Survey firms, foresters and search teams need to watch and map large areas from places with no airstrip. Multirotors come home too soon for them. They want an electric flying-wing surveillance drone that a crew of two carries in a small van, launches from the dealer's catapult and recovers in a forest clearing. One person rigs it. It has to fly again the same day, with its camera unharmed.

A specialist maker will build 150 a year and sell through dealers, who also repair them, so damaged pieces must be replaceable in small numbers. Dealers stock chargers and test gear for one battery voltage. The camera is the customer's own. It looks straight down, and its body and fixings are given below.

People handle the aircraft with batteries in place. They must be able to cut motor power from outside with every cover shut. If the main supply fails in flight, the aircraft must still come down slowly.

| Need | Target or limit |
|---|---|
| Endurance | 2 h |
| Camera | up to 1 kg; body 104 x 90 mm, its underside 76 mm and its lens front 111 mm below the fixing face; four M3 on 94 x 70 mm |
| Launch mass | 15 kg at most |
| Span | 2.8 m at most |
| Longest packed piece | 1.9 m |
| Catapult | two 6 mm pins, 445 mm apart; up to 8 g; leaves at 15 m/s |
| Manoeuvre load | 3 g |
| Landing place | rough clearing 50 m across, 10 m trees around it |
| Vertical speed at touchdown | 5.5 m/s at most |
| Battery system | 44.4 V nominal |
| Rigging | one person, 10 minutes, one hand tool |
| Weather | 0 to 40 °C, strong sun, drizzle |
| Factory cost without camera | about £5,000, for a dealer price near £15,000 |

---

**What loads the aircraft**

I design for 12 kg. A 3 g pull-up puts 134 N on each wing panel (3 x 9.81 x 12 x 0.38), acting 438 mm outside the root: 59 N·m. An 8 g launch pulls 471 N on each catapult pin. At the 12.7 kg expected with a 1 kg camera, both loads rise by 6 %. Landing turns out to be worse than either.

**Getting down among trees**

A belly landing over 10 m trees at a glide of 1 in 12 uses 120 m before touchdown, so the clearing rules it out. A parachute needs only the clearing. With a drag coefficient near 2, a 2.4 m annular canopy sinks at 4.6 m/s; a 1.8 m one would sink at 6.1 m/s and miss the limit.

Two 50 mm thick foam skids under the keels and a pad under the batteries take the 127 J. Their mean area over the stroke is 19,400 mm². At 0.2 MPa that gives 3.9 kN and stops the aircraft in 34 mm, at 33 g on average and about 38 at the end of the stroke. The foam is spent afterwards and peels off.

The bridle leaves the body at the balance point, so the aircraft hangs level.

**Wings that come off**

A wing of 2.5 m in one piece doesn't fit the van, so two panels plug into the body. With about 1.5 m² of lifting area and a lift coefficient of 0.9, stall is near 12 m/s, below the catapult's 15. Using the whole 2.8 m would lengthen each panel from 0.99 to 1.14 m and raise the landing moment at the root by a third.

A panel with its fin weighs about 1.9 kg. At 33 g it bends the root with 1.9 x 33 x 9.81 x 0.44 = 270 N·m. A 25 x 21 mm carbon tube has a section modulus of 770 mm³, so it sees 350 MPa, or about 400 at the peak, and is bought with mostly lengthwise fibre. Bending tests must still show that it bears this repeatedly. It enters each wing by 300 mm. A 12 mm tube 210 mm behind it stops the panel twisting. Root and body ribs have no lightening holes between the tubes, where the shear passes. Two thumb screws per side keep the panel from sliding off.

**Skins at three aircraft a week**

Laminated glass skins would be lighter, but 150 sets of hand lay-up a year don't suit the cost aim. Formed ASA comes off a simple tool in minutes and stands sunlight. The body shells are 1.1 mm thick.

The wing's flatter faces need more stiffness: 0.4 mm ASA, 4 mm foam and a 0.25 mm ASA liner bend about 26 times less than a single 1.1 mm sheet. Upper and lower skins would meet only edge to edge at the nose, so both lap on to a formed strip inside the leading edge.

Keels, bulkheads and all ribs but the printed ones at the tips are 3 mm plywood, laser-cut, and slots locate most of them. Carbon strips cap the spar. Curved frames, hatches and brackets are sintered PA12, because moulds wouldn't repay at this volume. Of the pieces made for this aircraft, only the drive fittings, latch pin, hooks, lock tongues and joiner sleeves are metal.

The 3 mm aluminium launch hooks open aft, so the pins slip out when the carriage stops. Each M4 bolt sees about 330 N from pull and lever together, which is 27 MPa on 3 mm plywood, so the hooks are bonded as well.

**Propeller behind, camera in the middle**

A nose propeller would strike first in a bad landing and spoil the air over the body. At the tail, its shaft stands only 196 mm above the ground on the skids, less than the 256 mm radius, so the blades fold aft.

A speed constant of 170 rpm/V means 0.056 N·m per ampere: 1.6 N·m at the rated 29 A and 3.1 at 55 A. I estimate 1.4 N·m for a climb and 2.5 at launch. At 7,500 rpm a 33 g blade pulls 2.4 kN, which is 61 MPa in the 5 mm pivot in double shear.

The camera hangs from a deck on four rubber buffers, with its lens 14 mm above the window. Buffers soft enough for clear pictures would let the lens hit the window on landing. Two foam cushions therefore wait 2 mm under the camera's shoulders.

**Steering with two surfaces**

Elevons do pitch and roll; swept wings set them well aft. At 20 m/s and 25 degrees, one needs 245 Pa x 0.074 m² x 0.104 m x 0.3 = 0.57 N·m. A 1.6 N·m servo through a 17 mm arm and 22 mm horn gives 0.69 rated and 2.1 stalled at neutral, where the linkage gives least.

The hinge is 0.1 mm PET film flexing over 2 mm, with 1.1 % strain at full throw. It closes the 2 mm gap between the upper skins from below and has no pins to wear.

**Letting the lid go**

A 30 N spring under the lid throws out the pilot chute. The latch pin carries 19 N of that and needs about 9 N to draw at a friction of 0.2. Its servo gives 18 N rated and 54 stalled. A small backup battery feeds the latch if the main supply fails.

**Power and wiring**

Two six-cell 18 Ah packs in series make 44.4 V and 799 Wh. They are a dearer, high-energy kind that must still supply the 45 A of a launch. They lie in the nose to balance the motor. Power runs through a 30 A time-lag fuse and an arming plug under the right shoulder, then along the right keel. The throttle and airspeed leads keep left.

The elevon servos have three-way plugs and the latch a four-way one, which is too wide for the elevons' sockets. Each wing's lead meets a plug pair at the root. Two short hoses join the pitot tube to its sensor.

Motor, controller, servos, packs, blades, carbon tubes and parachute are bought.

**Building and opening it**

The plywood frame is slotted together and bonded into the lower shell. Controller, boards, camera deck and parachute tub follow while the body is open; then the upper shell closes it. Afterwards three top hatches reach batteries, camera and parachute. The controller lies under the parachute tub, which must come out first. The motor draws out aft with its leads.

**Check against the brief**

- Endurance: 2.08 h calculated with a 1 kg camera, still to be proved in flight. I estimate 300 W at 12 kg; at 12.7 kg the power rises to 300 x (12.7/12)^1.5 = 327 W, and 85 % of the packs' energy lasts 0.85 x 44.4 x 18 / 327 = 2.08 h. Packs of 16 Ah, with the same size and weight, would leave 1.85 h. The margin is thin: 0.3 kg of ballast, or three minutes' climb at 20 A, would use it up, so weight must come off or denser packs be found.
- Camera: its fixings and size are met. Landing is to be tested; I estimate 9.4 mm of lens travel at 1 kg, out of 14. The buyer must say what shock the camera bears.
- Launch mass: to be weighed. With a 1 kg camera I estimate 12.7 kg with light core foam and 13.9 with dense. The latter would cut endurance to 1.8 h and crush the skids by 44 of their 50 mm, so core density is a purchase condition.
- Span: met, 2.5 m of the 2.8 allowed.
- Packed length: met. The body is 1.66 m from pitot tip to folded blades, under the 1.9 m limit.
- Catapult: the pins fit 7 mm throats 445 mm apart. Strength at 8 g and the climb-away at 15 m/s are to be tested.
- 3 g: to be tested. The main tube sees 76 MPa.
- Clearing: to be tested. Drift depends on wind and release height.
- Touchdown speed: 4.6 m/s calculated at 12 kg and 5.0 at 13.9, to be tested by drops.
- Voltage: met, 2 x 22.2 = 44.4 V.
- Rigging: wings need no tool and the fins one hex key. The time is to be tested.
- Same-day flight: to be tested. New skids and pad are glued on, the parachute repacked and its bridle taped down.
- Dealer repair: partly met. Wings, fins, hatches, blades and skids come off singly; the body shells are bonded to the frame, and a way to replace them must be worked out.
- Weather: to be tested. The battery and camera hatches are sealed, but the parachute lid has no seal, and the cooling inlet and vents stay open. The lid needs a seal, and the boards' coating and the plywood's varnish aren't in the model yet.
- Outside cut-off: met by the arming plug. Descent without main power: to be tested.
- Cost: not costed; the parts list must be priced first. Formed ASA, laser-cut plywood, printed nylon and bought drive parts serve it; the dearer packs work against it.

The other weak spot is balance. The stability margin is only a few per cent of the chord by estimate. Before release, test flights that begin nose-heavy must find how far aft the balance point may lie, and every aircraft is then weighed and ballasted to keep ahead of that before its first flight. The ballast's weight and seat wait for those flights, and the model has neither.

design.py (build123d, millimetres) builds the pieces and their assembly, and ends with product, the parts list, where each made piece names the folder of its shop programs. Its other words: bodies: what moves as one, the first standing still; joins: how the copies of a body hold; joints: a tree, each at 0 in the pose drawn; stops: copies that meet at the end of a range; loops: pins that close a linkage; cables: drawn only; order: each copy with the way it comes from, and how far; show: about six seconds of the product at work; yearly: how many are made in a year; spec: the ratings, loads, sizes and flows of such a product; drives: what moves each axis; tools: tool points with their payload; balances: it walks, flies, swims or balances; harnesses: wires and cables with their ends, holds and runs, cut to length. Part 1 of 4:

FILE: design.py
"""Flying-wing observation drone. x: right wing, y: nose, z: up from the wing plane, which lies LIFT above the floor."""

import math
from functools import cache

from build123d import *


# Stock and fits
BODY_WALL = 1.1
WING_WALL, WING_CORE, WING_LINER = 0.4, 4, 0.25
LINING = WING_CORE + WING_LINER
ELEVON_WALL = 0.7
PLY = 3
BOND = 0.15  # glue line
SEAM_TRIM = 0.3  # flat that the router leaves along the leading edge
SLOT = PLY + 0.2
M2_CLEAR, M3_CLEAR, M4_CLEAR = 2.4, 3.4, 4.5

# Wing panel: (at the root, at the tip)
ROOT_X, TIP_X = 227, 1218
LEAD_Y, LEAD_Z = (49, -440), (2, -8)
TRAIL_Y = (-700, -787)
HINGE_Y = (-583, -692)
REFLEX = {1: 2.5, -1: 4.5}  # slope of the flat upper and lower faces ahead of the trailing edge
FOIL_AT = (0, 0.002, 0.035, 0.11, 0.22, 0.36, 0.54, 0.72, 0.88, 1, 1.1)  # control stations, from the leading edge (0) to the hinge (1)
FOIL_Z = {1: ((2, 10, 25, 39, 47, 48, 40, 24), (-8, -4, 3, 10, 14, 15, 13, 9)),
          -1: ((2, -5, -14, -22, -28, -32), (-8, -11, -14, -16, -17, -18))}  # control heights; those further aft lie on the flat faces

# Body. Rows: y on the centre line, top, belly, middle line, share of the round tail section
BODY_ROWS = ((402, -58, -58, -58, 0), (400, -48, -70, -58, 0), (362, -28, -90, -52, 0), (270, 15, -102, -37, 0), (150, 53, -102, -19, 0), (10, 73, -102, -6, 0),
             (-150, 81, -102, 0, 0), (-310, 78, -102, 0, 0), (-450, 72, -102, 0, 0.03), (-555, 68, -78, 0, 0.12), (-630, 65, -57, 0, 0.26), (-676, 64, -43, 0, 0.38),
             (-700, 64, -36, 0, 0.46), (-722, 65, -29, 0, 0.54), (-762, 68, -17, 0, 0.71), (-810, 74, -4, 0, 0.93), (-850, 77, 3, 0, 1), (-880, 77, 3, 0, 1))
CHINE = ((-682, 0), (-700, 0), (-718, 1), (-760, 11), (-810, 30), (-850, 40), (-880, 40))  # y and z of the seam of the shells along the tail
NOSE_PLAN = (1, 1, 0.92, 0.67, 0.36, 0.13, 0.045, 0)  # how far each control column reaches toward the nose
WIDE_X, ROUND_X = (0, 50, 94, 122, 138, 160, 195, ROOT_X), (0, 19, 34, 38, 43, 50, 110, ROOT_X)
WIDE_RISE = {1: (1, 0.95, 0.7, 0.34, 0.1, 0, 0, 0), -1: (1, 1, 1, 0.58, 0.14, 0, 0, 0)}
ROUND_RISE = (1.04, 0.91, 0.46, 0, 0, 0, 0, 0)
NOSE_DRAFT = 0.99
TAIL_Y, SHAFT_Z = -862, 40
TAIL_PLAN = ((ROOT_X, TRAIL_Y[0]), (175, -703), (125, -728), (82, -775), (55, -826), (43, TAIL_Y))
BELLY_Z = BODY_ROWS[5][2]

SKID_W, SKID_L, SKID_T, SKID_Y, SKID_RAKE = 40, 240, 50, -310, 30
SHOE_Z, SHOE_T, SHOE_RIB, SHOE_CELLS = -106, 2.5, 1.6, 8
PAD_W, PAD_L = 60, 96
LIFT = SKID_T - SHOE_Z

# Hatches: corners of the right half (x, y, radius), front to rear
BATTERY_HATCH = ((74, 315, 56), (88, -12, 14))
CAMERA_HATCH = ((86, -105, 14), (86, -338, 14))
CHUTE_HATCH = ((80, -440, 30), (88, -615, 120), (54, -702, 60))
HATCH_GAP, LEDGE = 0.5, 10
REAR_LEDGE = 14
LIP_W, LIP_T, LIP_REACH, LIP_ROOT, LIP_PLAY = 24, 2, 4.5, 6, 0.3  # each hatch hooks under the skin behind it
POCKET, POCKET_WALL = 7.5, 2  # room in which the lip swings
SEAL_W, SEAL_T, SEAL_GROOVE, SEAL_IN, SEAL_REAR_IN = 3, 1.5, 1, 2.5, 9.5  # squeezed by a third
RIM_T, RIM_H, RIM_IN, RIM_FRONT, RIM_R = 1.6, 14, 1, 27, 26  # a rim inside the ledge and behind the magnets keeps a hatch flat under the suction of flight
NOSE_RAKE = 13  # the battery hatch and its frame are drawn level, and lie at this slope

# Fins: corners (y, z, radius)
FIN_OUTLINE = ((-428, -6, 8), (-735, 268, 8), (-877, 286, 60), (-931, 286, 3), (-808, 22, 6), (-908, -92, 3), (-835, -106, 60), (-715, -90, 150), (-470, -30, 60))
FIN_CANT, FIN_WALL, FIN_CORE, FIN_RIM, FIN_BEVEL = 4.5, 0.5, 6, 2, 14
FIN_T = FIN_CORE + 2 * FIN_WALL + 0.12  # with its paint
FIN_SCREWS, FIN_PIN, FIN_PIN_HOLE = ((-500, -2), (-630, -2)), (-565, -2), 3.1
FIN_BLOCK = (156, 22)
TIP_RIB_T = 7

# Wing structure
RIB_X = (ROOT_X, 375, 524, 665, 805, 945, 1085)  # inboard faces
RIB_TAIL, RIB_RIM = 26, 6  # ribs end this far ahead of the trailing edge; wood left round their holes
NOSE_LINE, SPAR_LINE, CABLE_LINE = 6, 14, 20  # the rulings on which the sandwich begins, and the spar and the servo lead run
LINING_AT, LINING_GAP = 13, 0.5  # the sandwich ends this far ahead of the hinge line, and this far short of its neighbours
EDGE_STRIP_T = 0.5
STIFFENER_X = (265, 302, 339, 414)  # riblets in the fixed trailing edge
CAP_W, CAP_T, CAP_LENGTH = 10, 1, 1036
JOINERS = ((-290, 5, 25, 2), (-500, -3, 12, 1))  # y, z, diameter, wall
SLEEVE_WALL, JOINER_PLAY, SLEEVE_GLUE = 0.4, 0.2, 0.2  # the sleeves of body and wings are bonded on the mandrels of one jig, and float in the ribs until then
SLEEVE_END = RIB_X[2] + PLY
ROOT_PLUG, ROOT_PLUG_SIZE = (-410, 0), (20, 8)  # MPX six-pin pair
ROOT_TAB = 16

# Wing locks
LOCK_X, LOCKS = 239, ((4, 27), (-340, 29))  # y, and z of the screw's seat
LOCK_HOLE, LOCK_BOSS_H = 10, 10
TONGUE_W, TONGUE_T, TONGUE_DROP, TONGUE_PLAY = 14, 4, 15, 1

# Elevons
ELEVON_X, ELEVON_GAP = (455, 1170), 1
ELEVON_RIB_X = (ELEVON_X[0], 950, ELEVON_X[1] - PLY)
THROW = 25
HINGE_PLY_W, HINGE_PLY_T = 24, 0.1
HINGE_STRIP_T, HINGE_KEY_D, HINGE_KEY_AT, HINGE_KEY_PITCH, HINGE_KEYS = 1, 4, 7.5, 40, 17  # glue passes through holes in the film and rivets it
HINGE_GAP = 2  # the film flexes over this width: 1.1 % strain and 0.05 N m at full throw
UNDER_GAP, HINGE_WEB_AT, ELEVON_WEB_AT = 7, 8, -1  # ahead of the hinge line
HORN_X = 735
PLATE_SIZE, PLATE_AT = (56, 32, 1), -58
HORN_R, ARM_R, ARM_HOLE, ROD_LENGTH = 22, 17, 2.06, 75
SERVO_SIZE, SERVO_DROP = (32.5, 35.5, 15), HORN_R - ARM_R
HORN_T, HORN_FOOT, HORN_BUSH_D, CLEVIS_LENGTH, CLIP_AT = 2, 42, 3, 18, 6.1
BAY_AT, BAY_SIZE, SERVO_FRAME_SIZE = (-17, ROD_LENGTH + 8), (52, 54), (70, 70)
COVER_PITCH, COVER_T, LUG_PITCH, LUG_T = (60, 56), 1, (16, 44), 1.6

# Body structure
KEEL_X, KEEL_Y = 90, (300, -645)
BAY_X = KEEL_X - PLY / 2
BULKHEAD_Y, LAP_Z = (285, -85, -356), (-50, -20, -20)
NOSE_BULKHEAD_W, NOSE_BULKHEAD_TOP = 204, -12
KEEL_WINDOWS = ((160, -32, 110, 64), (-17, -18, 66, 90), (-205, -15, 110, 90), (-410, -22, 66, 84))  # y, z, length, height
TIE_Y, TIE_Z = (234, 91, -60, -134, -270, -322, -462), -42
TRAY_Z, TRAY_TABS, TAB_W = -87, (-40, 80, 190), 30
RAIL_W, RAIL_T, RAIL_TAB, RAIL_SCREW_X, RAIL_PILOT = 18, 6, 10, 20, 2.1
DECK_RAILS, TUB_RAILS, ESC_RAILS = ((-128, 10), (-313, 10)), ((-474, 8), (-615, 8)), ((-532, -30), (-588, -30))  # y, top
HOOK_X, HOOK_Y, HOOK_Z, HOOK_PITCH, HOOK_SLOT = ROOT_X - 1.5 * PLY, -125, -14, 50, (4, 44)  # under the wing roots, well clear of the ground
HOOK_BOLTS, HOOK_THROAT = [(HOOK_Y + side * HOOK_PITCH / 2, HOOK_Z) for side in (1, -1)], (4, -24.5)
NOSE_STRIP_T, NOSE_STRIP_ROWS = 1.2, 4  # it follows so many rows of each shell from the seam
INLET_Y, INLET_SIZE = 366, (56, 28)
VENT_Y, VENT_SIZE, VENT_PITCH, VENTS = -660, (10, 50), 18, 4
STRINGER_X, STRINGER_Y, STRINGER_H, STRINGER_TOP = VENT_PITCH, (-390, -844), 16, 13  # from behind the drain, between the vents, into the tail block
STRINGER_TAPER, STRINGER_TOE = 80, 4
DRAINS = ((0, 108), (0, -375))
FRAME_T = 2.6
MAGNET_X, MAGNET_IN, MAGNET_DROP, MAGNET_T = 20, 13.5, 5.5, 3  # at the front of each hatch, far from the compass
KNOB_Y = {BATTERY_HATCH: 190, CAMERA_HATCH: -232}

# Parachute
LID_OPEN, LID_THROW = 80, 300  # the lid swings up on its lip, slips out, and leaves with the pilot chute
LID_SPINE_X, LID_SPINE_W, LID_SPINE_H, LID_LUG_L = 11.5, 3, 8, 16
LID_BEAM_L = (112, 54)  # across the front and rear ends of the spines
BALANCE_Y = -225  # the bridle's two legs leave the body here, so that it hangs level
FAIRLEAD_X, FAIRLEAD_HOLE, FAIRLEAD_R, BRIDLE_D, BRIDLE_NOTCH = 101, 14, 4, 2, (67, -490)
PILOT_CHUTE_Y, PILOT_CHUTE_D, CHUTE_H = -545, 80, 42
LATCH_Z, LATCH_STROKE, LATCH_GUIDE_Y, LATCH_GUIDE = 58, 10, -430, 20
LATCH_SHANK, LATCH_HEAD, LATCH_HEAD_D, LATCH_D, LATCH_GROOVE, LATCH_NECK_D = 29, 8, 10, 3.95, 4, 5
LATCH_EYE = (6.5, 4.6)
CRANK_R, CRANK_X = 10, -9.3
CRANK_Y = LATCH_GUIDE_Y + LATCH_HEAD / 2 + LATCH_STROKE / 2
LATCH_STOP_Y = LATCH_GUIDE_Y + LATCH_HEAD + LATCH_STROKE + 1.5
CRANK_ANGLE = math.degrees(math.asin(LATCH_STROKE / 2 / CRANK_R))
LATCH_EARS, LATCH_EAR_Z = (-9.5, 20.5), 41

# Propeller drive, in lengths aft of the motor's face
MOUNT_D, MOUNT_T, SPIGOT_D, SPIGOT_BORE, SPIGOT_L = 76, 4, 57.8, 48, 24
MOUNT_SCREW_Y, MOUNT_SCREW_R, MOUNT_SCREW_HOLE = -848, 35, 10
MOUNT_VENT_R, MOUNT_VENT_D, MOUNT_EYE = 17, 12, 12
MOTOR_Y = TAIL_Y - MOUNT_T
MOTOR_D, MOTOR_L, MOTOR_PCD, SHAFT_D, SHAFT_END = 70, 37, 30, 8, 56  # four M4 on a 30 circle
BEARING_D, BEARING_W, BEARING_AT = 16, 5, (0.5, 27)  # two 688 shielded ball bearings
ADAPTER_AT, ADAPTER_D, ADAPTER_L, ADAPTER_BORE_L, SET_SCREWS = 40, 22, 24, 17, (5, 12)
STUD_L, STUD_PLAIN, STUD_RELIEF, DRIVE_PIN_R, DRIVE_PIN_DEPTH, DRIVE_PIN_SEAT = 32, 14, 3, 7.5, 7, 2.98
YOKE_AT = ADAPTER_AT + ADAPTER_L
YOKE_T, YOKE_H, PIVOT_X, PIVOT_D, FOLD = 16, 19.8, 34, 5.1, 90
PIVOT_L, PIVOT_WASHER_T = 20, 1.6  # a blade pulls 2.4 kN on the screw's plain shoulder
ROOT_W, ROOT_R, ROOT_L = 12, 7, 12  # 12 wide folding-blade root on a 5 pivot
YOKE_SLOT, YOKE_FLOOR = ROOT_W + 0.15, PIVOT_X - ROOT_R - 0.1
WASHER_T = 2
SPINNER = ((10, 0), (10, 10), (2.5, 39), (1.5, 40))  # radius, length
SPINNER_THREAD, SPINNER_DRILL, TOMMY_AT = 16, 20, 28
PROP_PITCH = 305
BLADE_ROWS = ((22, 13.5, 12.4, 0.5, 0.85), (36, 21, 8.4, 1.5, 0.45), (54, 32, 5.6, 2.5, 0.2), (78, 39, 4.6, 2, 0.18), (106, 40, 4, 0, 0.2), (136, 37, 3.4, -3, 0.23),
              (166, 31, 2.8, -6.5, 0.28), (194, 22, 2.2, -10, 0.36), (210, 15, 1.8, -12, 0.45), (222, 8, 1.5, -13.5, 0.55))  # from the pivot, chord, thickness, rake, edge over thickness

# Equipment
PUCK_Y, PUCK_D, PUCK_H, PUCK_Z = -389, 72, 16, 78
PUCK_SCREW_X, PUCK_GRIP, PUCK_LEAD, PUCK_LEAD_HOLE = 26, 11, (10, -378), 12
PUCK_SCREWS = ((PUCK_SCREW_X, PUCK_Y), (-PUCK_SCREW_X, PUCK_Y))
AERIAL_Y, AERIAL_L, AERIAL_HOLE = -66, 125, 6.6
BRACKET_W, BRACKET_T, BRACKET_FOOT = 36, 4.5, 58
PACK_SIZE, PACK_X, PACK_Y = (63, 190, 76), 32, 165
STOP_RAILS = tuple((PACK_Y - (PACK_SIZE[1] + RAIL_W) / 2 - 0.5, z) for z in (-66, -34))  # take the packs' weight at launch
PACK_PAD = (126, 50, 3)
FRONT_RAILS = tuple((PACK_Y + (PACK_SIZE[1] + RAIL_W) / 2 + PACK_PAD[2], z) for z in (-72, -30))  # these when the canopy opens
CUSHION_Y, CUSHION_SIZE = (PACK_Y - 100, PACK_Y), (96, 70)  # and these on landing
RAILS = DECK_RAILS + TUB_RAILS + ESC_RAILS + STOP_RAILS + FRONT_RAILS
STRAP_Y, STRAP_W, STRAP_T = (PACK_Y - 50, PACK_Y + 50), 20, 1.5
CAMERA_Y, CAMERA_SIZE, CAMERA_PITCH, CAMERA_DROP, WINDOW_D = -205, (104, 90, 70), (94, 70), 111, 66
BUFFER_X, BUFFER_D, BUFFER_H = 62, 10, 15  # the deck rides at about 22 Hz, a third of the propeller's cruising speed
DECK_Z = DECK_RAILS[0][1] + BUFFER_H + PLY
CAMERA_POST_H = 6
FLOOR_L, FLOOR_OPENING, FLOOR_TABS = 180, (76, 90), tuple(CAMERA_Y + k * 80 for k in (-1, 0, 1))  # the lens dips through the opening on landing
BUMP_W, BUMP_L, BUMP_GAP = 24, 130, 2  # the camera hangs clear of its cushions in flight, and lands on them
BUMP_X, BUMP_H = (FLOOR_OPENING[0] + BUMP_W) / 2, DECK_Z - PLY - CAMERA_POST_H - CAMERA_SIZE[2] - BUMP_GAP - TRAY_Z
VOLTS, CLIMB_AMPS, PHASE_AMPS = 44.4, 20, 26  # two packs of six cells; a steady climb, in the packs and in the motor
BOARD_T, BOARD_R, STANDOFF = 1.6, 3, 8
DECK_TIES = ((50, -134), (54, -284), (38, -298), (58, -186))
POWER_Y, POWER_SIZE, POWER_PITCH = -34, (124, 88), (114, 78)
POWER_SOCKETS = {"J1": (6, 34), "J2": (6, 13), "J3": (30, 13), "J4": (30, 34), "J5": (34, -37), "J6": (-40, -37), "J7": (-26, -37)}
POWER_LINK = ("+7V4", "+7V4", "GND", "GND", "+5V", "GND", "VSENSE", "ISENSE")  # pins of the cable between the boards
PANEL_AT, PANEL_SIZE, PANEL_RIM, PANEL_T = (185, -36, -21), (30, 66), 6, 2  # arming plug and safety button, in a recess under the right shoulder
ARMING_Y, ARMING_PITCH, ARMING_FLANGE, XT60 = 12, 25, 3, (15.8, 8.3, 16)
BUTTON_Y, BUTTON_D, BUTTON_THREAD, BUTTON_DEPTH, BUTTON_TRAVEL = -19, 12, 12, 23, 1.5
FLIGHT_Y, FLIGHT_SIZE, FLIGHT_PITCH = -238, (84, 70), (74, 60)
FLIGHT_SOCKETS = {"J1": (19, 29), "J2": (-2, 29), "J3": (-20, 29), "J4": (-37, 10), "J5": (37, -6), "J6": (-37, -10), "J7": (-12, -29), "J8": (37, -20), "J9": (12, -29), "J10": (37, 18)}
RADIO_Y, RADIO_SIZE, RADIO_PITCH = -146, (64, 36, 16), 74
BACKUP_Y, BACKUP_SIZE = -298, (54, 20, 10)
ESC_Y, ESC_SIZE = (ESC_RAILS[0][0] + ESC_RAILS[1][0]) / 2, (32, 70, 16)
ESC_LEAD_H, BULLET_PITCH = 6.5, 8
PITOT_HEEL, PITOT_Z, PITOT_L, PITOT_GRIP, NIPPLE_X = 330, -83, 170, 21, 4  # its static holes stand 75 ahead of the nose
SENSOR_Z, SENSOR_PITCH = -78, 26


def mix(a, b, share):
    return a + (b - a) * share


def spanwise(pair, x):
    """A size of the wing panel at x, from its values at root and tip."""
    return mix(*pair, (x - ROOT_X) / (TIP_X - ROOT_X))


def tan(degrees):
    return math.tan(math.radians(degrees))


def faired(cage):
    """Points on the smooth curve (a cubic B-spline) that a row of control points spans."""
    p = [cage[0] * 2 - cage[1], *cage, cage[-1] * 2 - cage[-2]]
    return [(a * (1 - t) ** 3 + b * (3 * t**3 - 6 * t * t + 4) + c * (3 * t + 3 * t * t - 3 * t**3 + 1) + d * t**3) / 6
            for a, b, c, d in zip(p, p[1:], p[2:], p[3:]) for t in (0, 1 / 3, 2 / 3)] + [cage[-1]]


def curve(points):
    return Edge.make_spline(points, parameters=list(range(len(points)))) if len(points) > 2 else Edge.make_line(*points)


def closed(*runs):
    """A closed wire: a curve through each run of points, and straight lines from run to run."""
    edges = []
    for run, following in zip(runs, (*runs[1:], runs[0])):
        edges += [curve(run)] if len(run) > 1 else []
        if (Vector(run[-1]) - Vector(following[0])).length > 1e-6:
            edges.append(Edge.make_line(run[-1], following[0]))
    return Wire(edges)


# ---------------------------------------------------------------- master surfaces

def foil_cage(end, side):
    """Control points of the inner face of the upper (1) or lower (-1) skin, at the root (0) or tip (1)."""
    ys = [mix(LEAD_Y[end], HINGE_Y[end], share) for share in FOIL_AT]
    zs = FOIL_Z[side][end]
    zs += tuple(side * (y - TRAIL_Y[end]) * tan(REFLEX[side]) for y in ys[len(zs):])
    return [Vector((ROOT_X, TIP_X)[end], y, z) for y, z in zip(ys, zs)]


@cache
def rulings(side, out):
    """The straight lines from root to tip that make up a wing surface, `out` outside the skin's inner face. The last is the trailing edge."""
    ends = [faired(foil_cage(end, side))[:-3] + [Vector(x, TRAIL_Y[end], 0)] for end, x in enumerate((ROOT_X, TIP_X))]
    moved = []
    for points in ends:
        row = []
        for k, p in enumerate(points):
            along = points[min(k + 1, len(points) - 1)] - points[k - 1] if k else Vector(0, 0, side)
            normal = along.cross(ends[1][k] - ends[0][k]).normalized() * side
            row.append(p + Vector(0, normal.Y, normal.Z) * (out / (1 - normal.X**2)))
        moved.append(row)
    return list(zip(*moved))


def foil(x, side, out=0):
    return [spanwise(line, x) for line in rulings(side, out)]


def wing_layer(side, inner, outer, first=0):
    """The layer between two offsets of a wing surface, from a ruling to the trailing edge."""
    sections = []
    for k in range(5):
        a, b = (foil(mix(ROOT_X, TIP_X + 5, k / 4), side, out)[first:] for out in (inner, outer))
        sections.append(closed(a[:-1], a[-1:], b[-1:], b[-2::-1]))
    return Solid.make_loft(sections)


@cache
def hull_net(side):
    """Lines from nose to tail on the inner face of the upper or lower shell, from the left seam to the right."""
    edge = [(p.Y, p.Z) for p in foil_cage(0, side)] + [(y, z + side * max(y - TRAIL_Y[0], 0) * tan(REFLEX[side])) for y, z in CHINE]
    rows = []
    for k, ((y, top, belly, middle, share), (edge_y, edge_z)) in enumerate(zip(BODY_ROWS, edge)):
        droop = middle - LEAD_Z[0] if middle else 0
        hump = (top if side > 0 else belly) - edge_z
        half = []
        for wide, narrow, reach, rise, round_rise in zip(WIDE_X, ROUND_X, NOSE_PLAN, WIDE_RISE[side], ROUND_RISE):
            x, rise = mix(wide, narrow, share) * (NOSE_DRAFT if k == 1 and reach else 1), mix(rise, round_rise, share)
            z = droop * reach + (hump - droop) * rise if k < 3 else mix(droop * reach, hump, rise)
            half.append(Vector(x, mix(edge_y, y, reach), edge_z + z))
        rows.append(faired([Vector(-p.X, p.Y, p.Z) for p in half[:0:-1]] + half))
    return [faired(column) for column in zip(*rows)]


NOSE_SLOPE = (BODY_ROWS[0][1] - LEAD_Z[0]) / (BODY_ROWS[0][0] - LEAD_Y[0])  # of the plane in which the shells meet round the nose
SEAM_RAKE = -math.degrees(math.atan(NOSE_SLOPE))


@cache
def hull_lines(side, out=0):
    """The same lines, `out` outside that face."""
    net, lines = hull_net(side), []
    for j, line in enumerate(net):
        left, right, moved = net[max(j - 1, 0)], net[min(j + 1, len(net) - 1)], []
        for k, p in enumerate(line):
            along = line[min(k + 1, len(line) - 1)] - line[k - 1] if k else Vector(0, 0, side)
            n = along.cross(right[k] - left[k]).normalized() * side
            if j in (0, len(net) - 1):
                n = Vector(0, n.Y, n.Z) / (1 - n.X**2)
            moved.append(p + (n if k else Vector(n.X, n.Y, n.Y * NOSE_SLOPE)) * out)
        lines.append(moved)
    return lines


@cache
def hull_layer(side, inner, outer):
    """The layer between two offsets of a shell's inner face."""
    return Solid.make_loft([closed(a, b[::-1]) for a, b in zip(hull_lines(side, inner), hull_lines(side, outer))])


def rounded_outline(corners, grow=0):
    """A face from corners (x, y, radius), grown or shrunk all round."""
    points = [Vector(x, y) for x, y, _ in corners]
    turn = math.copysign(1, sum(a.cross(b).Z for a, b in zip(points, points[1:] + points[:1])))
    moved = []
    for before, p, after, corner in zip(points[-1:] + points, points, points[1:] + points[:1], corners):
        a, b = (p - before).normalized(), (after - p).normalized()
        convex = math.copysign(1, a.cross(b).Z) * turn
        moved.append((p + Vector(a.Y + b.Y, -a.X - b.X) * (turn * grow / (1 + a.dot(b))), max(corner[2] + convex * grow, 2)))
    face = Face(Wire.make_polygon([p for p, _ in moved][::int(turn)]))
    for p, radius in moved:
        face = face.fillet_2d(radius, [face.vertices().sort_by_distance(p)[0]])
    return face


def hatch_outline(half, grow=0, rear=None):
    """A hatch in plan, grown all round, or by `rear` at its rear edge."""
    x, y, r = half[-1]
    half = (*half[:-1], (x, y if rear is None else y + grow - rear, r))
    return rounded_outline([*half, *((-x, y, r) for x, y, r in half[::-1])], grow)


def prism(face, z0=-150, z1=150):
    return Solid.extrude(face.moved(Pos(0, 0, z0)), (0, 0, z1 - z0))


def nose_edge(side):
    return [line[0] for line in hull_lines(side, BODY_WALL - 2 * SEAM_TRIM)]


def nose_waste(side):
    """What is trimmed off a shell ahead of its seam, in plan."""
    edge = [Vector(p.X, p.Y) for p in nose_edge(side)]
    beyond = [mix(edge[-1], edge[-2], -1), Vector(ROOT_X + 20, BODY_ROWS[0][0] + 20)]
    return Face(closed(edge, *([p] for p in beyond), *([Vector(-p.X, p.Y)] for p in beyond[::-1])))


def tail_edge():
    return Edge.make_spline([Vector(x, y) for x, y in TAIL_PLAN], tangents=[(-1, 0.05), (-0.25, -1)])


def tail_waste():
    """What is trimmed off the shells behind the trailing edge, in plan."""
    right = [Vector(x, y) for x, y in TAIL_PLAN]
    edge = tail_edge()
    corners = [right[0], right[0] + Vector(20, 0), Vector(ROOT_X + 20, TAIL_Y - 50)]
    corners += [Vector(-p.X, p.Y) for p in corners[::-1]]
    return Face(Wire([edge, edge.mirror(Plane.YZ), Edge.make_line(right[-1], (-right[-1].X, TAIL_Y)), *(Edge.make_line(a, b) for a, b in zip(corners, corners[1:]))]))


@cache
def hull_face(side, out):
    return hull_layer(side, out, out + 1).faces().sort_by(SortBy.AREA)[-2:].sort_by_distance((0, CAMERA_Y, 0))[0]


@cache
def hull_z(x, y, side=1, out=0):
    """The height of a shell's inner face, or of an offset of it."""
    return hull_face(side, out).find_intersection_points(Axis((x, y, 0), (0, 0, 1)))[0][0].Z


def up_to_hull(shape, out, side=1, outside=False):
    """A boss or rib, ended on an offset of the shell."""
    return shape.cut(hull_layer(side, out, out + 1)).solids().sort_by(Axis.Z)[0 if (side > 0) != outside else -1]


def block(x0, x1, y0, y1, z0, z1):
    return Solid.make_box(abs(x1 - x0), abs(y1 - y0), abs(z1 - z0), Plane((min(x0, x1), min(y0, y1), min(z0, z1))))


def peg(d, start, end):
    way = Vector(end) - Vector(start)
    return Solid.make_cylinder(d / 2, way.length, Plane(start, z_dir=way))


def post(d, x, y, z0, z1):
    return peg(d, (x, y, z0), (x, y, z1))


def corners(pitch, x=0, y=0):
    return [(x + a * pitch[0] / 2, y + b * pitch[1] / 2) for a in (1, -1) for b in (1, -1)]


def meet(line, plane):
    """Where the line through two points meets a plane."""
    a, b = ((p - plane.origin).dot(plane.z_dir) for p in line)
    return mix(*line, a / (a - b))


def flat_face(side, x):
    """The flat rear part of a wing skin's inner face, with its origin under or on the hinge line."""
    a, b = (Vector(at, y, side * (y - end) * tan(REFLEX[side])) for at, y, end in zip((ROOT_X, TIP_X), HINGE_Y, TRAIL_Y))
    return Plane(spanwise((a, b), x), x_dir=b - a, z_dir=(b - a).cross(a - Vector(ROOT_X, TRAIL_Y[0], 0)))


def upright(a, b):
    """The upright plane through two points, with its origin in the wing plane at the first."""
    along = Vector(b.X - a.X, b.Y - a.Y, 0)
    return Plane((a.X, a.Y, 0), x_dir=along, z_dir=along.cross(Vector(0, 0, 1)))


def reach(plane, x):
    """How far along a plane's x axis the station x lies."""
    return (x - plane.origin.X) / plane.x_dir.X


LOW, HIGH = (Align.CENTER, Align.CENTER, Align.MIN), (Align.CENTER, Align.CENTER, Align.MAX)
CUT = Mode.SUBTRACT
TIP = Plane((TIP_X, 0, 0), x_dir=(0, 1, 0), z_dir=(1, 0, -tan(FIN_CANT)))  # the face on which a fin sits
FIN = TIP.offset(FIN_T / 2)
HINGE, UNDERSIDE = flat_face(1, HORN_X), flat_face(-1, HORN_X)
LINK = Plane(HINGE.location * Rot(-REFLEX[1] - REFLEX[-1], 0, 0))  # on the hinge line, parallel to the pushrod
BAY = Plane(meet([LINK.from_local_coords((*BAY_AT, z)) for z in (0, 1)], UNDERSIDE), x_dir=UNDERSIDE.x_dir, z_dir=UNDERSIDE.z_dir)
SPAR, NOSE = (upright(*rulings(1, 0)[line]) for line in (SPAR_LINE, NOSE_LINE))
HINGE_WEB, ELEVON_WEB = (upright(HINGE.origin, HINGE.origin + HINGE.x_dir).offset(-ahead) for ahead in (HINGE_WEB_AT + PLY / 2, ELEVON_WEB_AT - 0.7 - PLY / 2))


# ---------------------------------------------------------------- body

def upper_openings():
    with BuildSketch() as plan:
        add([hatch_outline(hatch) for hatch in (BATTERY_HATCH, CAMERA_HATCH, CHUTE_HATCH)])
        for at, d in (((0, AERIAL_Y), AERIAL_HOLE), (PUCK_LEAD, PUCK_LEAD_HOLE), ((0, MOUNT_SCREW_Y), MOUNT_SCREW_HOLE)):
            with Locations(at):
                Circle(d / 2)
        with Locations((FAIRLEAD_X, BALANCE_Y), (-FAIRLEAD_X, BALANCE_Y)):
            Circle(FAIRLEAD_HOLE / 2)
    return plan.faces()


def lower_openings():
    with BuildSketch() as plan:
        with Locations((0, INLET_Y)):
            RectangleRounded(*INLET_SIZE, 10)
        with Locations((0, CAMERA_Y)):
            Circle(WINDOW_D / 2)
        with Locations((HOOK_X, HOOK_Y), (-HOOK_X, HOOK_Y)):
            SlotOverall(*HOOK_SLOT[::-1], rotation=90)
        with Locations(PANEL_AT[:2]):
            RectangleRounded(*PANEL_SIZE, 8)
        with Locations((0, VENT_Y)), GridLocations(VENT_PITCH, 0, VENTS, 1):
            SlotOverall(*VENT_SIZE[::-1], rotation=90)
        with Locations((0, MOUNT_SCREW_Y)):
            Circle(MOUNT_SCREW_HOLE / 2)
    return plan.faces()


def body_shell(side, openings, holes):
    with BuildPart() as shell:
        add(hull_layer(side, 0, BODY_WALL))
        extrude([nose_waste(side), tail_waste(), *openings], amount=150, both=True, mode=CUT)
        add([post(M4_CLEAR, x, y, -150, 150) for x, y in holes], mode=CUT)
    return shell.part


def make_upper_shell():
    return body_shell(1, upper_openings(), PUCK_SCREWS)


def make_lower_shell():
    return body_shell(-1, lower_openings(), DRAINS)


@cache
def make_right_nose_strip():  # laps under both shells along their seam
    def run(j, out):
        upper, lower = (hull_lines(side, out)[j][:NOSE_STRIP_ROWS] for side in (1, -1))
        return lower[:0:-1] + upper
    with BuildPart() as strip:
        add(Solid.make_loft([closed(run(j, -2 * BOND), run(j, -2 * BOND - NOSE_STRIP_T)[::-1]) for j in range(len(hull_net(1)))]))
        split(bisect_by=Plane.YZ.offset(BOND))
        split(bisect_by=Plane.YZ.offset(ROOT_X - PLY - BOND), keep=Keep.BOTTOM)
    return levelled(strip.part, SEAM_RAKE)


def make_left_nose_strip():
    return mirror(make_right_nose_strip(), Plane.YZ)


def sleeve_holes():
    return [Face(Wire.make_circle((d + JOINER_PLAY) / 2 + SLEEVE_WALL + SLEEVE_GLUE, Plane((y, z, 0)))) for y, z, d, _ in JOINERS]


def make_keel():
    ys, x = [mix(*KEEL_Y, k / 40) for k in range(41)], KEEL_X + PLY / 2
    outline = closed([(y, hull_z(x, y, 1, -FRAME_T - BOND)) for y in ys], [(y, hull_z(x, y, -1, -BOND)) for y in ys[::-1]])
    with BuildPart() as keel:
        with BuildSketch():
            add(Face(outline))
            add(sleeve_holes(), mode=CUT)
            for y, z, length, height in KEEL_WINDOWS:
                with Locations((y, z)):
                    RectangleRounded(length, height, 22, mode=CUT)
            with Locations([(y, z + 60) for y, z in zip(BULKHEAD_Y, LAP_Z)]):
                Rectangle(SLOT, 120, mode=CUT)
            with Locations([(y, TRAY_Z - PLY / 2) for y in TRAY_TABS]):
                Rectangle(TAB_W + 0.2, SLOT, mode=CUT)
            with Locations([(y, z - RAIL_T / 2) for y, z in RAILS] + [(y, TRAY_Z - RAIL_T / 2) for y in FLOOR_TABS]):
                Rectangle(RAIL_TAB + 0.2, RAIL_T + 0.2, mode=CUT)
            with Locations([(y, TIE_Z) for y in TIE_Y]), GridLocations(0, 10, 1, 2):
                SlotOverall(8, 3.5, mode=CUT)  # a bridge for a cable tie
        extrude(amount=PLY / 2, both=True)
    return keel.part


def bulkhead_blank(y, half):
    """The body's section at y, with the laps for the keels."""
    count, lap = round(half / 6), LAP_Z[BULKHEAD_Y.index(y)]
    xs = [half * k / count for k in range(-count, count + 1)]
    top, bottom = ([(x, side * min(side * hull_z(abs(x), y + d, side, -BOND) for d in (-PLY / 2, PLY / 2))) for x in xs[::side]] for side in (1, -1))
    with BuildSketch() as blank:
        add(Face(closed(top, bottom)))
        with Locations((KEEL_X, lap - 60), (-KEEL_X, lap - 60)):
            Rectangle(SLOT, 120, mode=CUT)
    return blank.sketch


def make_nose_bulkhead():
    blank = bulkhead_blank(BULKHEAD_Y[0], NOSE_BULKHEAD_W / 2)
    with BuildPart() as bulkhead:
        with BuildSketch():
            add(blank)
            with Locations((0, NOSE_BULKHEAD_TOP + 50)):
                Rectangle(240, 100, mode=CUT)  # passes under the hatch frame
            with Locations((0, -52)), GridLocations(100, 0, 2, 1):
                RectangleRounded(62, 56, 12, mode=CUT)
            with Locations((0, SENSOR_Z)), GridLocations(0, SENSOR_PITCH, 1, 2):
                Circle(M3_CLEAR / 2, mode=CUT)
        extrude(amount=PLY / 2, both=True)
    return bulkhead.part


def wide_bulkhead(y, lightened):
    blank = bulkhead_blank(y, ROOT_X - PLY)
    with BuildPart() as bulkhead:
        with BuildSketch():
            add(blank)
            Rectangle(2 * ROOT_X - 0.4, ROOT_TAB)
            with Locations((0, -15)):
                RectangleRounded(164, 136, 22, mode=CUT)
            if lightened:
                with Locations((0, -2)), GridLocations(240, 0, 2, 1):
                    SlotOverall(74, 32, rotation=90, mode=CUT)
                with Locations((0, 5)), GridLocations(356, 0, 2, 1):
                    SlotOverall(62, 38, mode=CUT)
        extrude(amount=PLY / 2, both=True)
    return bulkhead.part


def make_middle_bulkhead():
    return wide_bulkhead(BULKHEAD_Y[1], lightened=True)


def make_rear_bulkhead():  # carries the wings' weight to the skids on landing
    return wide_bulkhead(BULKHEAD_Y[2], lightened=False)


def make_tail_stringer():  # keeps the belly from buckling under the motor on landing
    ys = [mix(*STRINGER_Y, k / 30) for k in range(31)]
    sole = [(y, hull_z(STRINGER_X + PLY / 2, y, -1, -BOND)) for y in ys]
    back = [(y, z + STRINGER_H) for y, z in sole if y < STRINGER_Y[0] - STRINGER_TAPER]
    toe = (STRINGER_Y[0], sole[0][1] + STRINGER_TOE)
    with BuildPart() as stringer:
        with BuildSketch():
            add(Face(closed([toe], back, sole[::-1])))
            with Locations((STRINGER_Y[1], STRINGER_TOP)):
                Rectangle(200, STRINGER_H, align=(Align.CENTER, Align.MIN), mode=CUT)
        extrude(amount=PLY / 2, both=True)
    return stringer.part


def make_battery_tray():
    front, rear = PACK_Y + PACK_SIZE[1] / 2 + PACK_PAD[2], BULKHEAD_Y[1] + SLOT / 2
    with BuildPart() as tray:
        with BuildSketch():
            with Locations((0, (front + rear) / 2)):
                Rectangle(2 * BAY_X, front - rear)
            with Locations([(0, y) for y in TRAY_TABS]):
                Rectangle(2 * KEEL_X + PLY, TAB_W)
            with Locations([(0, y) for y in STRAP_Y]), GridLocations(2 * PACK_X + PACK_SIZE[0] + 4, 0, 2, 1):
                SlotOverall(STRAP_W + 5, 4, rotation=90, mode=CUT)
            with Locations((0, POWER_Y)):
                RectangleRounded(90, 60, 15, mode=CUT)
                with Locations(corners(POWER_PITCH)):
                    Circle(M3_CLEAR / 2, mode=CUT)
        extrude(amount=-PLY)
    return tray.part


def make_tray_cushion():
    with BuildPart() as cushion:
        with BuildSketch():
            RectangleRounded(*CUSHION_SIZE, 8)
        extrude(amount=TRAY_Z - PLY - BELLY_Z)
    return cushion.part


def make_pack_pad():
    with BuildPart() as pad:
        with BuildSketch():
            RectangleRounded(*PACK_PAD[:2], 4)
        extrude(amount=PACK_PAD[2])
    return pad.part


def make_rail():
    with BuildPart() as rail:
        with BuildSketch():
            Rectangle(2 * BAY_X, RAIL_W)
            Rectangle(2 * KEEL_X + PLY, RAIL_TAB)
            with GridLocations(2 * BUFFER_X, 0, 2, 1):
                Circle(M4_CLEAR / 2, mode=CUT)
        extrude(amount=-RAIL_T)
        with GridLocations(2 * RAIL_SCREW_X, 0, 2, 1):
            Hole(RAIL_PILOT / 2)
    return rail.part


def make_camera_floor():  # takes the camera's weight to the keels on landing; its face grain runs from keel to keel
    with BuildPart() as floor:
        with BuildSketch():
            with Locations([(0, y) for y in FLOOR_TABS]):
                Rectangle(2 * KEEL_X + PLY, RAIL_TAB)
            with Locations((0, CAMERA_Y)):
                Rectangle(2 * BAY_X, FLOOR_L)
                SlotOverall(*FLOOR_OPENING[::-1], rotation=90, mode=CUT)
        extrude(amount=-RAIL_T)
    return floor.part


def make_launch_hook():
    throat, top, bottom = HOOK_THROAT[0], HOOK_THROAT[1] + 3.5, HOOK_THROAT[1] - 3.5
    with BuildPart() as hook:
        with BuildSketch():
            add(rounded_outline(((34, 16, 6), (-34, 16, 6), (-34, -9, 6), (-19, -9, 4), (-19, top, 2), (throat, top, 3), (throat, bottom, 3),
                                 (-12, bottom, 2), (-12, bottom - 6, 2), (19, bottom - 6, 10), (19, -9, 4), (34, -9, 6))))
            with GridLocations(HOOK_PITCH, 0, 2, 1):
                Circle(M4_CLEAR / 2, mode=CUT)
        extrude(amount=PLY / 2, both=True)
    return hook.part


def crush_block(width, length, height):
    """A block of foam with raked ends, standing on its sole."""
    top, sole = length / 2, length / 2 - height * tan(SKID_RAKE)
    with BuildPart() as foam:
        with BuildSketch(Plane.YZ):
            Polygon((-sole, 0), (sole, 0), (top, height), (-top, height), align=None)
        extrude(amount=width / 2, both=True)
    return foam.part


def make_belly_pad():  # under the packs
    return crush_block(PAD_W, PAD_L, round(LIFT + BELLY_Z - BODY_WALL))


def make_skid():
    return crush_block(SKID_W, SKID_L, SKID_T)


def make_camera_cushion():  # bead foam that springs back; stops the lens short of its window
    return crush_block(BUMP_W, BUMP_L, BUMP_H)


@cache
def make_right_skid_shoe():  # gathers the skid's load into the keel above it
    pitch = ((SKID_W + PLY) / 2 - SHOE_RIB, (SKID_L - SHOE_RIB) / SHOE_CELLS)
    blank = up_to_hull(block(KEEL_X - SKID_W / 2, KEEL_X + SKID_W / 2, SKID_Y - SKID_L / 2, SKID_Y + SKID_L / 2, SHOE_Z, 0), BODY_WALL + BOND - 1, -1, outside=True)
    with BuildPart() as shoe:
        add(blank)
        with BuildSketch(Plane.XY.offset(SHOE_Z + SHOE_T)), Locations((KEEL_X, SKID_Y)), GridLocations(*pitch, 2, SHOE_CELLS):
            RectangleRounded(pitch[0] - PLY, pitch[1] - SHOE_RIB, 2)
        extrude(amount=40, mode=CUT)
    return shoe.part


def make_left_skid_shoe():
    return mirror(make_right_skid_shoe(), Plane.YZ)


def make_window():
    with BuildPart() as window:
        Cylinder(WINDOW_D / 2 + 8, 2, align=LOW)
    return window.part


def make_pitot_holder():
    with BuildPart() as holder:
        add(up_to_hull(block(-7, 7, PITOT_HEEL, PITOT_HEEL + PITOT_GRIP, -120, PITOT_Z + 5), -BOND, -1))
        chamfer(holder.edges().filter_by(Axis.Y).group_by(Axis.Z)[-1], 3)
        add(peg(4.2, (0, PITOT_HEEL, PITOT_Z), (0, PITOT_HEEL + PITOT_GRIP, PITOT_Z)), mode=CUT)
    return holder.part


def make_switch_panel():
    x, y, z = PANEL_AT
    plan = lambda grow: Pos(x, y) * RectangleRounded(PANEL_SIZE[0] + 2 * grow, PANEL_SIZE[1] + 2 * grow, 8 + grow).face()
    rim, well, recess = hull_layer(-1, -BOND - PANEL_T, -BOND) & prism(plan(PANEL_RIM)), prism(plan(PANEL_T), z1=z + PANEL_T), prism(plan(0), z1=z)
    with BuildPart() as panel:
        add([rim, up_to_hull(well, -PANEL_T / 2, -1)])
        add(recess, mode=CUT)
        with BuildSketch(Plane.XY.offset(z)):
            with Locations((x, y + ARMING_Y)):
                Rectangle(XT60[1] + 0.5, XT60[0] + 0.5)
                with GridLocations(0, ARMING_PITCH, 1, 2):
                    Circle(M3_CLEAR / 2)
            with Locations((x, y + BUTTON_Y)):
                Circle(BUTTON_D / 2 + 0.15)
        extrude(amount=PANEL_T, mode=CUT)
    return panel.part


def make_tail_block():
    blank = block(-33, 33, TAIL_Y, TAIL_Y + SPIGOT_L + 2, SHAFT_Z - 50, SHAFT_Z + 50)
    with BuildPart() as tail:
        add(up_to_hull(up_to_hull(blank, -BOND), -BOND, -1))
        add(peg(SPIGOT_D + 0.3, (0, TAIL_Y - 1, SHAFT_Z), (0, TAIL_Y + 40, SHAFT_Z)), mode=CUT)
        add(post(M4_CLEAR, 0, MOUNT_SCREW_Y, -20, 100), mode=CUT)
        add([post(MOUNT_SCREW_HOLE, 0, MOUNT_SCREW_Y, SHAFT_Z + side * MOUNT_SCREW_R, SHAFT_Z + side * 50) for side in (1, -1)], mode=CUT)
        with BuildSketch(Plane.XY.offset(STRINGER_TOP + BOND)), Locations((STRINGER_X, STRINGER_Y[1] - BOND), (-STRINGER_X, STRINGER_Y[1] - BOND)):
            Rectangle(PLY + 2 * BOND, SPIGOT_L, align=(Align.CENTER, Align.MIN))
        extrude(amount=-STRINGER_H, mode=CUT)
    return tail.part


def tube(outside, bore, length):
    with BuildPart() as piece:
        with BuildSketch():
            Circle(outside / 2)
            Circle(bore / 2, mode=CUT)
        extrude(amount=length)
    return piece.part


def sleeve(joiner, length):
    bore = joiner[2] + JOINER_PLAY
    return tube(bore + 2 * SLEEVE_WALL, bore, length)


def make_main_body_sleeve():
    return sleeve(JOINERS[0], 2 * ROOT_X)


def make_rear_body_sleeve():
    return sleeve(JOINERS[1], 2 * ROOT_X)


def make_main_wing_sleeve():
    return sleeve(JOINERS[0], SLEEVE_END - ROOT_X)


def make_rear_wing_sleeve():
    return sleeve(JOINERS[1], SLEEVE_END - ROOT_X)


def make_joiner(k):
    d, wall = JOINERS[k][2:]
    with BuildPart() as joiner:
        Cylinder(d / 2, 2 * SLEEVE_END - 0.4)
        chamfer(joiner.edges().filter_by(GeomType.CIRCLE), 0.6 * wall)
        Hole(d / 2 - wall)
    return joiner.part


# ---------------------------------------------------------------- hatches

def hull_patch(face, inner, outer):
    return hull_layer(1, inner, outer) & prism(face)


def magnet_seats(hatch):
    y = hatch[0][1] - MAGNET_IN
    return [(x, y, round(hull_z(MAGNET_X, y) - MAGNET_DROP, 1)) for x in (MAGNET_X, -MAGNET_X)]


def knob_seat(hatch):
    return 0, KNOB_Y[hatch], round(hull_z(0, KNOB_Y[hatch] + 6) + BODY_WALL - 0.5, 1)


def hatch_heel(hatch):
    """The top of a hatch's rear edge, about which it swings up."""
    y = hatch[-1][1] + HATCH_GAP
    return 0, y, round(hull_z(0, y, 1, BODY_WALL), 1)


def lip_pocket(hatch, wall=0):
    _, y, z = hatch_heel(hatch)
    half = LIP_W / 2 + LIP_PLAY + wall
    return block(-half, half, y - POCKET - wall + 0.5, y + POCKET + wall, z - POCKET - wall, 120)


def seal_outline(hatch, play=0):
    return hatch_outline(hatch, play - SEAL_IN, play - SEAL_REAR_IN) - hatch_outline(hatch, -play - SEAL_IN - SEAL_W, -play - SEAL_REAR_IN - SEAL_W)


def make_hatch_seal(hatch):
    with BuildPart() as seal:
        add(hull_patch(seal_outline(hatch), -SEAL_GROOVE, SEAL_T - SEAL_GROOVE))
    return seal.part


def hatch_frame(hatch):
    ledge = hull_patch(hatch_outline(hatch, LEDGE) - hatch_outline(hatch, -LEDGE, -REAR_LEDGE), -FRAME_T, -BOND)
    groove = hull_patch(seal_outline(hatch, 0.3), -SEAL_GROOVE, SEAL_T - SEAL_GROOVE)
    with BuildPart() as frame:
        add(ledge)
        add([up_to_hull(boss, -FRAME_T / 2) for boss in (lip_pocket(hatch, POCKET_WALL), *(post(16, x, y, z - MAGNET_T - 1.5, 120) for x, y, z in magnet_seats(hatch)))])
        add([groove, lip_pocket(hatch)], mode=CUT)
        for x, y, z in magnet_seats(hatch):
            add([post(13, x, y, z, 120), post(8.2, x, y, z - MAGNET_T, z + 1)], mode=CUT)
    return frame.part


def levelled(shape, rake=NOSE_RAKE):
    with BuildPart() as piece:
        add(shape, rotation=(rake, 0, 0))
    return piece.part


def make_battery_frame():
    return levelled(hatch_frame(BATTERY_HATCH))

def fairlead_mouth():
    """The plane of the shell's outer face at the right fairlead."""
    a, b = (Vector(FAIRLEAD_X + x, BALANCE_Y, hull_z(FAIRLEAD_X + x, BALANCE_Y, 1, BODY_WALL)) for x in (-FAIRLEAD_HOLE / 2, FAIRLEAD_HOLE / 2))
    return Plane((a + b) / 2, x_dir=b - a, z_dir=(b - a).cross(Vector(0, 1, 0)))


def make_camera_frame():  # with a flush fairlead beside each keel
    ledge, mouth, inboard = hatch_frame(CAMERA_HATCH), fairlead_mouth().location, KEEL_X + PLY / 2 + BOND
    pad = hull_layer(1, BODY_WALL + 0.5 - 2 * FAIRLEAD_R, -2 * BOND) & block(inboard, FAIRLEAD_X + 9, BALANCE_Y - 25, BALANCE_Y + 25, 0, 120)
    boss = pad.fuse(mouth * post(FAIRLEAD_HOLE - 0.8, 0, 0, -FAIRLEAD_R, 0))
    with BuildPart() as throat:
        Cylinder(BRIDLE_D + FAIRLEAD_R - 0.5, 6 * FAIRLEAD_R)
        with Locations((0, 0, -FAIRLEAD_R)):
            Torus(BRIDLE_D + FAIRLEAD_R, FAIRLEAD_R, mode=CUT)
    bore = mouth * throat.solid()
    with BuildPart() as frame:
        add([ledge, boss, boss.mirror(Plane.YZ)])
        add([bore, bore.mirror(Plane.YZ)], mode=CUT)
    return frame.part


def hatch_panel(hatch):
    """A hatch's skin, the cross ribs under it, and the lip at its rear."""
    front, rear = hatch[0][1], hatch[-1][1]
    with BuildSketch() as ribs:
        with Locations([(0, mix(front, rear, share)) for share in (0.25, 0.47, 0.75)]):
            Rectangle(120, 1.6)
    lip = hull_layer(1, -LIP_PLAY - LIP_T, -LIP_PLAY) & block(-LIP_W / 2, LIP_W / 2, rear - LIP_REACH, rear + LIP_ROOT, -150, 150)
    root = hull_layer(1, -LIP_T / 2, BODY_WALL / 2) & block(0.5 - LIP_W / 2, LIP_W / 2 - 0.5, rear + 2 * HATCH_GAP, rear + LIP_ROOT - 0.5, -150, 150)
    return [hull_patch(hatch_outline(hatch, -HATCH_GAP), 0, BODY_WALL), *(hull_patch(rib, -3.5, BODY_WALL / 2) for rib in ribs.faces()), root, lip]


def hatch_rim(hatch):
    (x, y, _), rear = hatch
    side_in, rear_in = LEDGE + RIM_IN, REAR_LEDGE + RIM_IN
    plan = ((x, y - RIM_FRONT + side_in, RIM_R + side_in), rear)
    ring = hatch_outline(plan, -side_in, -rear_in) - hatch_outline(plan, -side_in - RIM_T, -rear_in - RIM_T)
    return up_to_hull(Pos(0, 0, -RIM_H) * up_to_hull(prism(ring), -1, outside=True), BODY_WALL / 2)


def lift_off_hatch(hatch):
    panel = [*hatch_panel(hatch), hatch_rim(hatch)]
    with BuildPart() as cover:
        add(panel)
        for x, y, z in magnet_seats(hatch):
            add(up_to_hull(post(10.8, x, y, z, 120), BODY_WALL / 2))
            add(post(8.2, x, y, z - 1, z + MAGNET_T), mode=CUT)
        x, y, z = knob_seat(hatch)
        add(up_to_hull(post(14, x, y, z - 6, 120), BODY_WALL / 2))
        add(hull_layer(1, -4, BODY_WALL / 3) & block(-1.5, 1.5, y - 55, y + 55, -150, 150))  # spreads a pull on the knob
        add([post(9.4, x, y, z, 120), post(5.2, x, y, z - 8, z + 1)], mode=CUT)
    return cover.part


def make_battery_hatch():
    return levelled(lift_off_hatch(BATTERY_HATCH))


def make_camera_hatch():
    return lift_off_hatch(CAMERA_HATCH)


def turned(*profile):
    """A solid of revolution about z from (radius, z) corners."""
    with BuildPart() as piece:
        with BuildSketch(Plane.XZ):
            Polygon((0, profile[0][1]), *profile, (0, profile[-1][1]), align=None)
        revolve(axis=Axis.Z)
    return piece.part


def make_hatch_knob():
    return turned((2, -5.5), (2.5, -5), (2.5, 0), (4.5, 0), (4.5, 4), (7, 6), (7, 7), (6, 8))


def make_chute_frame():
    guide_end = LATCH_GUIDE_Y - LATCH_GUIDE
    with BuildSketch() as plan:
        add(hatch_outline(CHUTE_HATCH, LEDGE))
        with Locations((0, PUCK_Y - 14)):
            RectangleRounded(PUCK_D, 76, 5)  # doubler under the puck
        add(hatch_outline(CHUTE_HATCH, -LEDGE, -REAR_LEDGE), mode=CUT)
    bosses = [block(-5.5, 5.5, guide_end + 0.3, LATCH_GUIDE_Y, LATCH_Z - 6, 120), post(8, 0, LATCH_STOP_Y, LATCH_Z + 5.5, 120),
              *(post(6.4, CRANK_X, CRANK_Y + y, LATCH_EAR_Z + 2, 120) for y in LATCH_EARS),
              *(post(9, x, PUCK_Y, PUCK_Z - PUCK_GRIP, 120) for x in (PUCK_SCREW_X, -PUCK_SCREW_X)), lip_pocket(CHUTE_HATCH, POCKET_WALL)]
    with BuildPart() as frame:
        add(hull_patch(plan.face(), -FRAME_T, -BOND))
        add([up_to_hull(boss, -FRAME_T / 2) for boss in bosses])
        add([peg(6.1, (0, guide_end - 1, LATCH_Z), (0, LATCH_GUIDE_Y + 1, LATCH_Z)), post(3.1, 0, LATCH_STOP_Y, LATCH_Z, 120),
             post(PUCK_LEAD_HOLE, *PUCK_LEAD, 0, 120), *(post(M3_CLEAR, x, PUCK_Y, 0, 120) for x in (PUCK_SCREW_X, -PUCK_SCREW_X)),
             *(post(1.7, CRANK_X, CRANK_Y + y, LATCH_EAR_Z, LATCH_EAR_Z + 9) for y in LATCH_EARS), lip_pocket(CHUTE_HATCH)], mode=CUT)
    return frame.part


def make_chute_lid():
    panel, eye_y = hatch_panel(CHUTE_HATCH), LATCH_GUIDE_Y - LATCH_GUIDE - 1.5
    front, rear = eye_y - 2, CHUTE_HATCH[-1][1] + REAR_LEDGE + 3
    a, b = (Vector(x, y) for x, y, _ in CHUTE_HATCH[:2])
    with BuildSketch() as ribs:
        with Locations((LID_SPINE_X, (front + rear) / 2)):
            Rectangle(LID_SPINE_W, front - rear)  # carries the pilot chute's push to lip and eye
        with Locations(Plane((a + b) / 2, x_dir=b - a, z_dir=(0, 0, 1)).location * Pos(0, -LEDGE - LIP_PLAY)):
            Rectangle(LID_LUG_L, LID_SPINE_W, align=(Align.CENTER, Align.MAX))  # centres the lid in its frame
        mirror(about=Plane.YZ)
        for y, length in zip((front, rear + LID_SPINE_W / 2), LID_BEAM_L):
            with Locations((0, y)):
                Rectangle(length, LID_SPINE_W)  # holds the corners down
    panel += [hull_patch(rib, -LID_SPINE_H, BODY_WALL / 3) for rib in ribs.faces()]
    with BuildPart() as lid:
        add(panel)
        add(up_to_hull(block(-LID_SPINE_X, LID_SPINE_X, eye_y - 5, eye_y, LATCH_Z - 5.5, 120), BODY_WALL / 2))
        with BuildSketch(Plane.XZ.offset(-eye_y)), Locations((0, LATCH_Z)):
            SlotOverall(*LATCH_EYE)
        extrude(amount=5, mode=CUT)
        with BuildSketch(), Locations((0, BRIDLE_NOTCH[1])), GridLocations(2 * BRIDLE_NOTCH[0] + 30, 0, 2, 1):
            SlotOverall(30, 2 * BRIDLE_D)  # for the bridle
        extrude(amount=120, mode=CUT)
    return lid.part


def make_latch_pin():
    r, head, neck, flank = LATCH_D / 2, LATCH_HEAD_D / 2, LATCH_NECK_D / 2, (LATCH_HEAD - LATCH_GROOVE) / 2
    return turned((head, -LATCH_HEAD), (head, flank - LATCH_HEAD), (neck, flank - LATCH_HEAD), (neck, -flank), (head, -flank), (head, 0), (r, 0), (r, LATCH_SHANK - 1), (r - 1, LATCH_SHANK))


def make_latch_servo():
    with BuildPart() as case:
        add(block(-5.95, 5.95, -6, 17, -17, 7))
        add(block(-5.5, 3.4, LATCH_EARS[0] - 2.5, LATCH_EARS[1] + 2.5, 0, 2))
        fillet(case.edges().filter_by(Axis.Z).group_by(SortBy.LENGTH)[-1], 0.4)
        with Locations([(0, y, 2) for y in LATCH_EARS]):
            Hole(M2_CLEAR / 2)
        add(post(5.1, 0, 0, 1, 7), mode=CUT)
    return case.part


def make_servo_spline():  # 25 teeth
    with BuildPart() as spline:
        with BuildSketch():
            add(spline_outline())
        extrude(amount=3.3)
        Cylinder(2.5, 5.9, align=HIGH)
        add(post(2, 0, 0, -3, 4), mode=CUT)
    return spline.part


def spline_outline():
    return Face(Wire.make_polygon([Vector(2.2 if k % 2 else 2.48, 0).rotate(Axis.Z, k * 7.2) for k in range(50)]))


def make_servo_arm(radius):
    with BuildPart() as arm:
        with BuildSketch(Plane.XY.offset(2.5)):
            Polygon((0, -3.4), (radius, -2.4), (radius, 2.4), (0, 3.4), align=None)
            with Locations((radius, 0)):
                Circle(2.5)
                Circle(ARM_HOLE / 2, mode=CUT)
        extrude(amount=HORN_T)
        add(post(7.4, 0, 0, 0.4, 4.5))
        extrude(spline_outline(), amount=3.3, mode=CUT)
        Hole(1.1)
    return arm.part


def tub_outline(grow):
    (x0, y0, r0), (x1, y1, r1), (x2, y2, _) = CHUTE_HATCH
    return hatch_outline(((x0 - 12, y0 - 22, r0 - 8), (x1 - 13, y1, r1 - 40), (x2 - 6, y2 + 24, 40)), grow)


def make_chute_tub():
    with BuildPart() as tub:
        extrude(tub_outline(0), amount=34)
        add(prism(tub_outline(-1), 1.2, 40), mode=CUT)
        with Locations([(x, y, 0) for x in (RAIL_SCREW_X, -RAIL_SCREW_X) for y, _ in TUB_RAILS]):
            Cylinder(5, 2.5, align=LOW)
            Hole(M3_CLEAR / 2)
    return tub.part


def make_parachute():
    with BuildPart() as pack:
        loft([tub_outline(grow).moved(Pos(0, 0, z)) for grow, z in ((-4, 2.5), (-1.5, 6), (-1.5, 30), (-18, CHUTE_H))], ruled=True)
        with Locations([(x, y, 0) for x in (RAIL_SCREW_X, -RAIL_SCREW_X) for y, _ in TUB_RAILS]):
            Cylinder(3.2, 5.5, align=LOW, mode=CUT)
    return pack.part


def make_pilot_chute():  # its spring is held flat by the lid and pushes with 30 N
    return up_to_hull(post(PILOT_CHUTE_D, 0, PILOT_CHUTE_Y, TUB_RAILS[0][1] + CHUTE_H, 120), -LID_SPINE_H - 0.05)


# ---------------------------------------------------------------- wing panels

def elevon_notch(side):
    """What is cut out of a wing skin for the elevon, in plan."""
    face, ahead = (HINGE, HINGE_GAP / 2) if side > 0 else (UNDERSIDE, UNDER_GAP)
    line = [face.from_local_coords((x, ahead, 0)) for x in (0, 1)]
    a, b = (meet(line, Plane.YZ.offset(x)) for x in (ELEVON_X[0] - ELEVON_GAP, ELEVON_X[1] + ELEVON_GAP))
    notch = Face(Wire.make_polygon([(b.X, b.Y), (a.X, a.Y), (a.X, TAIL_Y), (b.X, TAIL_Y)]))
    return notch.fillet_2d(1.6, notch.vertices().sort_by(Axis.Y)[-2:])


def bay_plan(size):
    with BuildSketch() as plan, Locations(Pos(BAY.origin.X, BAY.origin.Y) * Rot(0, 0, math.degrees(math.atan2(BAY.x_dir.Y, BAY.x_dir.X)))):
        RectangleRounded(*size, 5)
    return plan.face()


def skin_openings(side):
    return [Face(Wire.make_circle(LOCK_HOLE / 2, Plane((LOCK_X, y, 0)))) for y, _ in LOCKS] if side > 0 else [bay_plan(BAY_SIZE)]


def cover_screws():
    return [BAY.from_local_coords((*at, -WING_WALL / 2)) for at in corners(COVER_PITCH)]


@cache
def wing_skin(side):
    openings = [elevon_notch(side), *skin_openings(side)]
    with BuildPart() as skin:
        add(wing_layer(side, 0, WING_WALL))
        split(bisect_by=TIP, keep=Keep.BOTTOM)
        split(bisect_by=upright(*rulings(side, WING_WALL - SEAM_TRIM)[0]))
        extrude(openings, amount=100, both=True, mode=CUT)
        if side < 0:
            add([post(M2_CLEAR, p.X, p.Y, p.Z - 3, p.Z + 3) for p in cover_screws()], mode=CUT)
    return skin.part


def make_right_upper_skin():
    return wing_skin(1)


def make_right_lower_skin():
    return wing_skin(-1)


def make_left_upper_skin():
    return mirror(wing_skin(1), Plane.YZ)


def make_left_lower_skin():
    return mirror(wing_skin(-1), Plane.YZ)
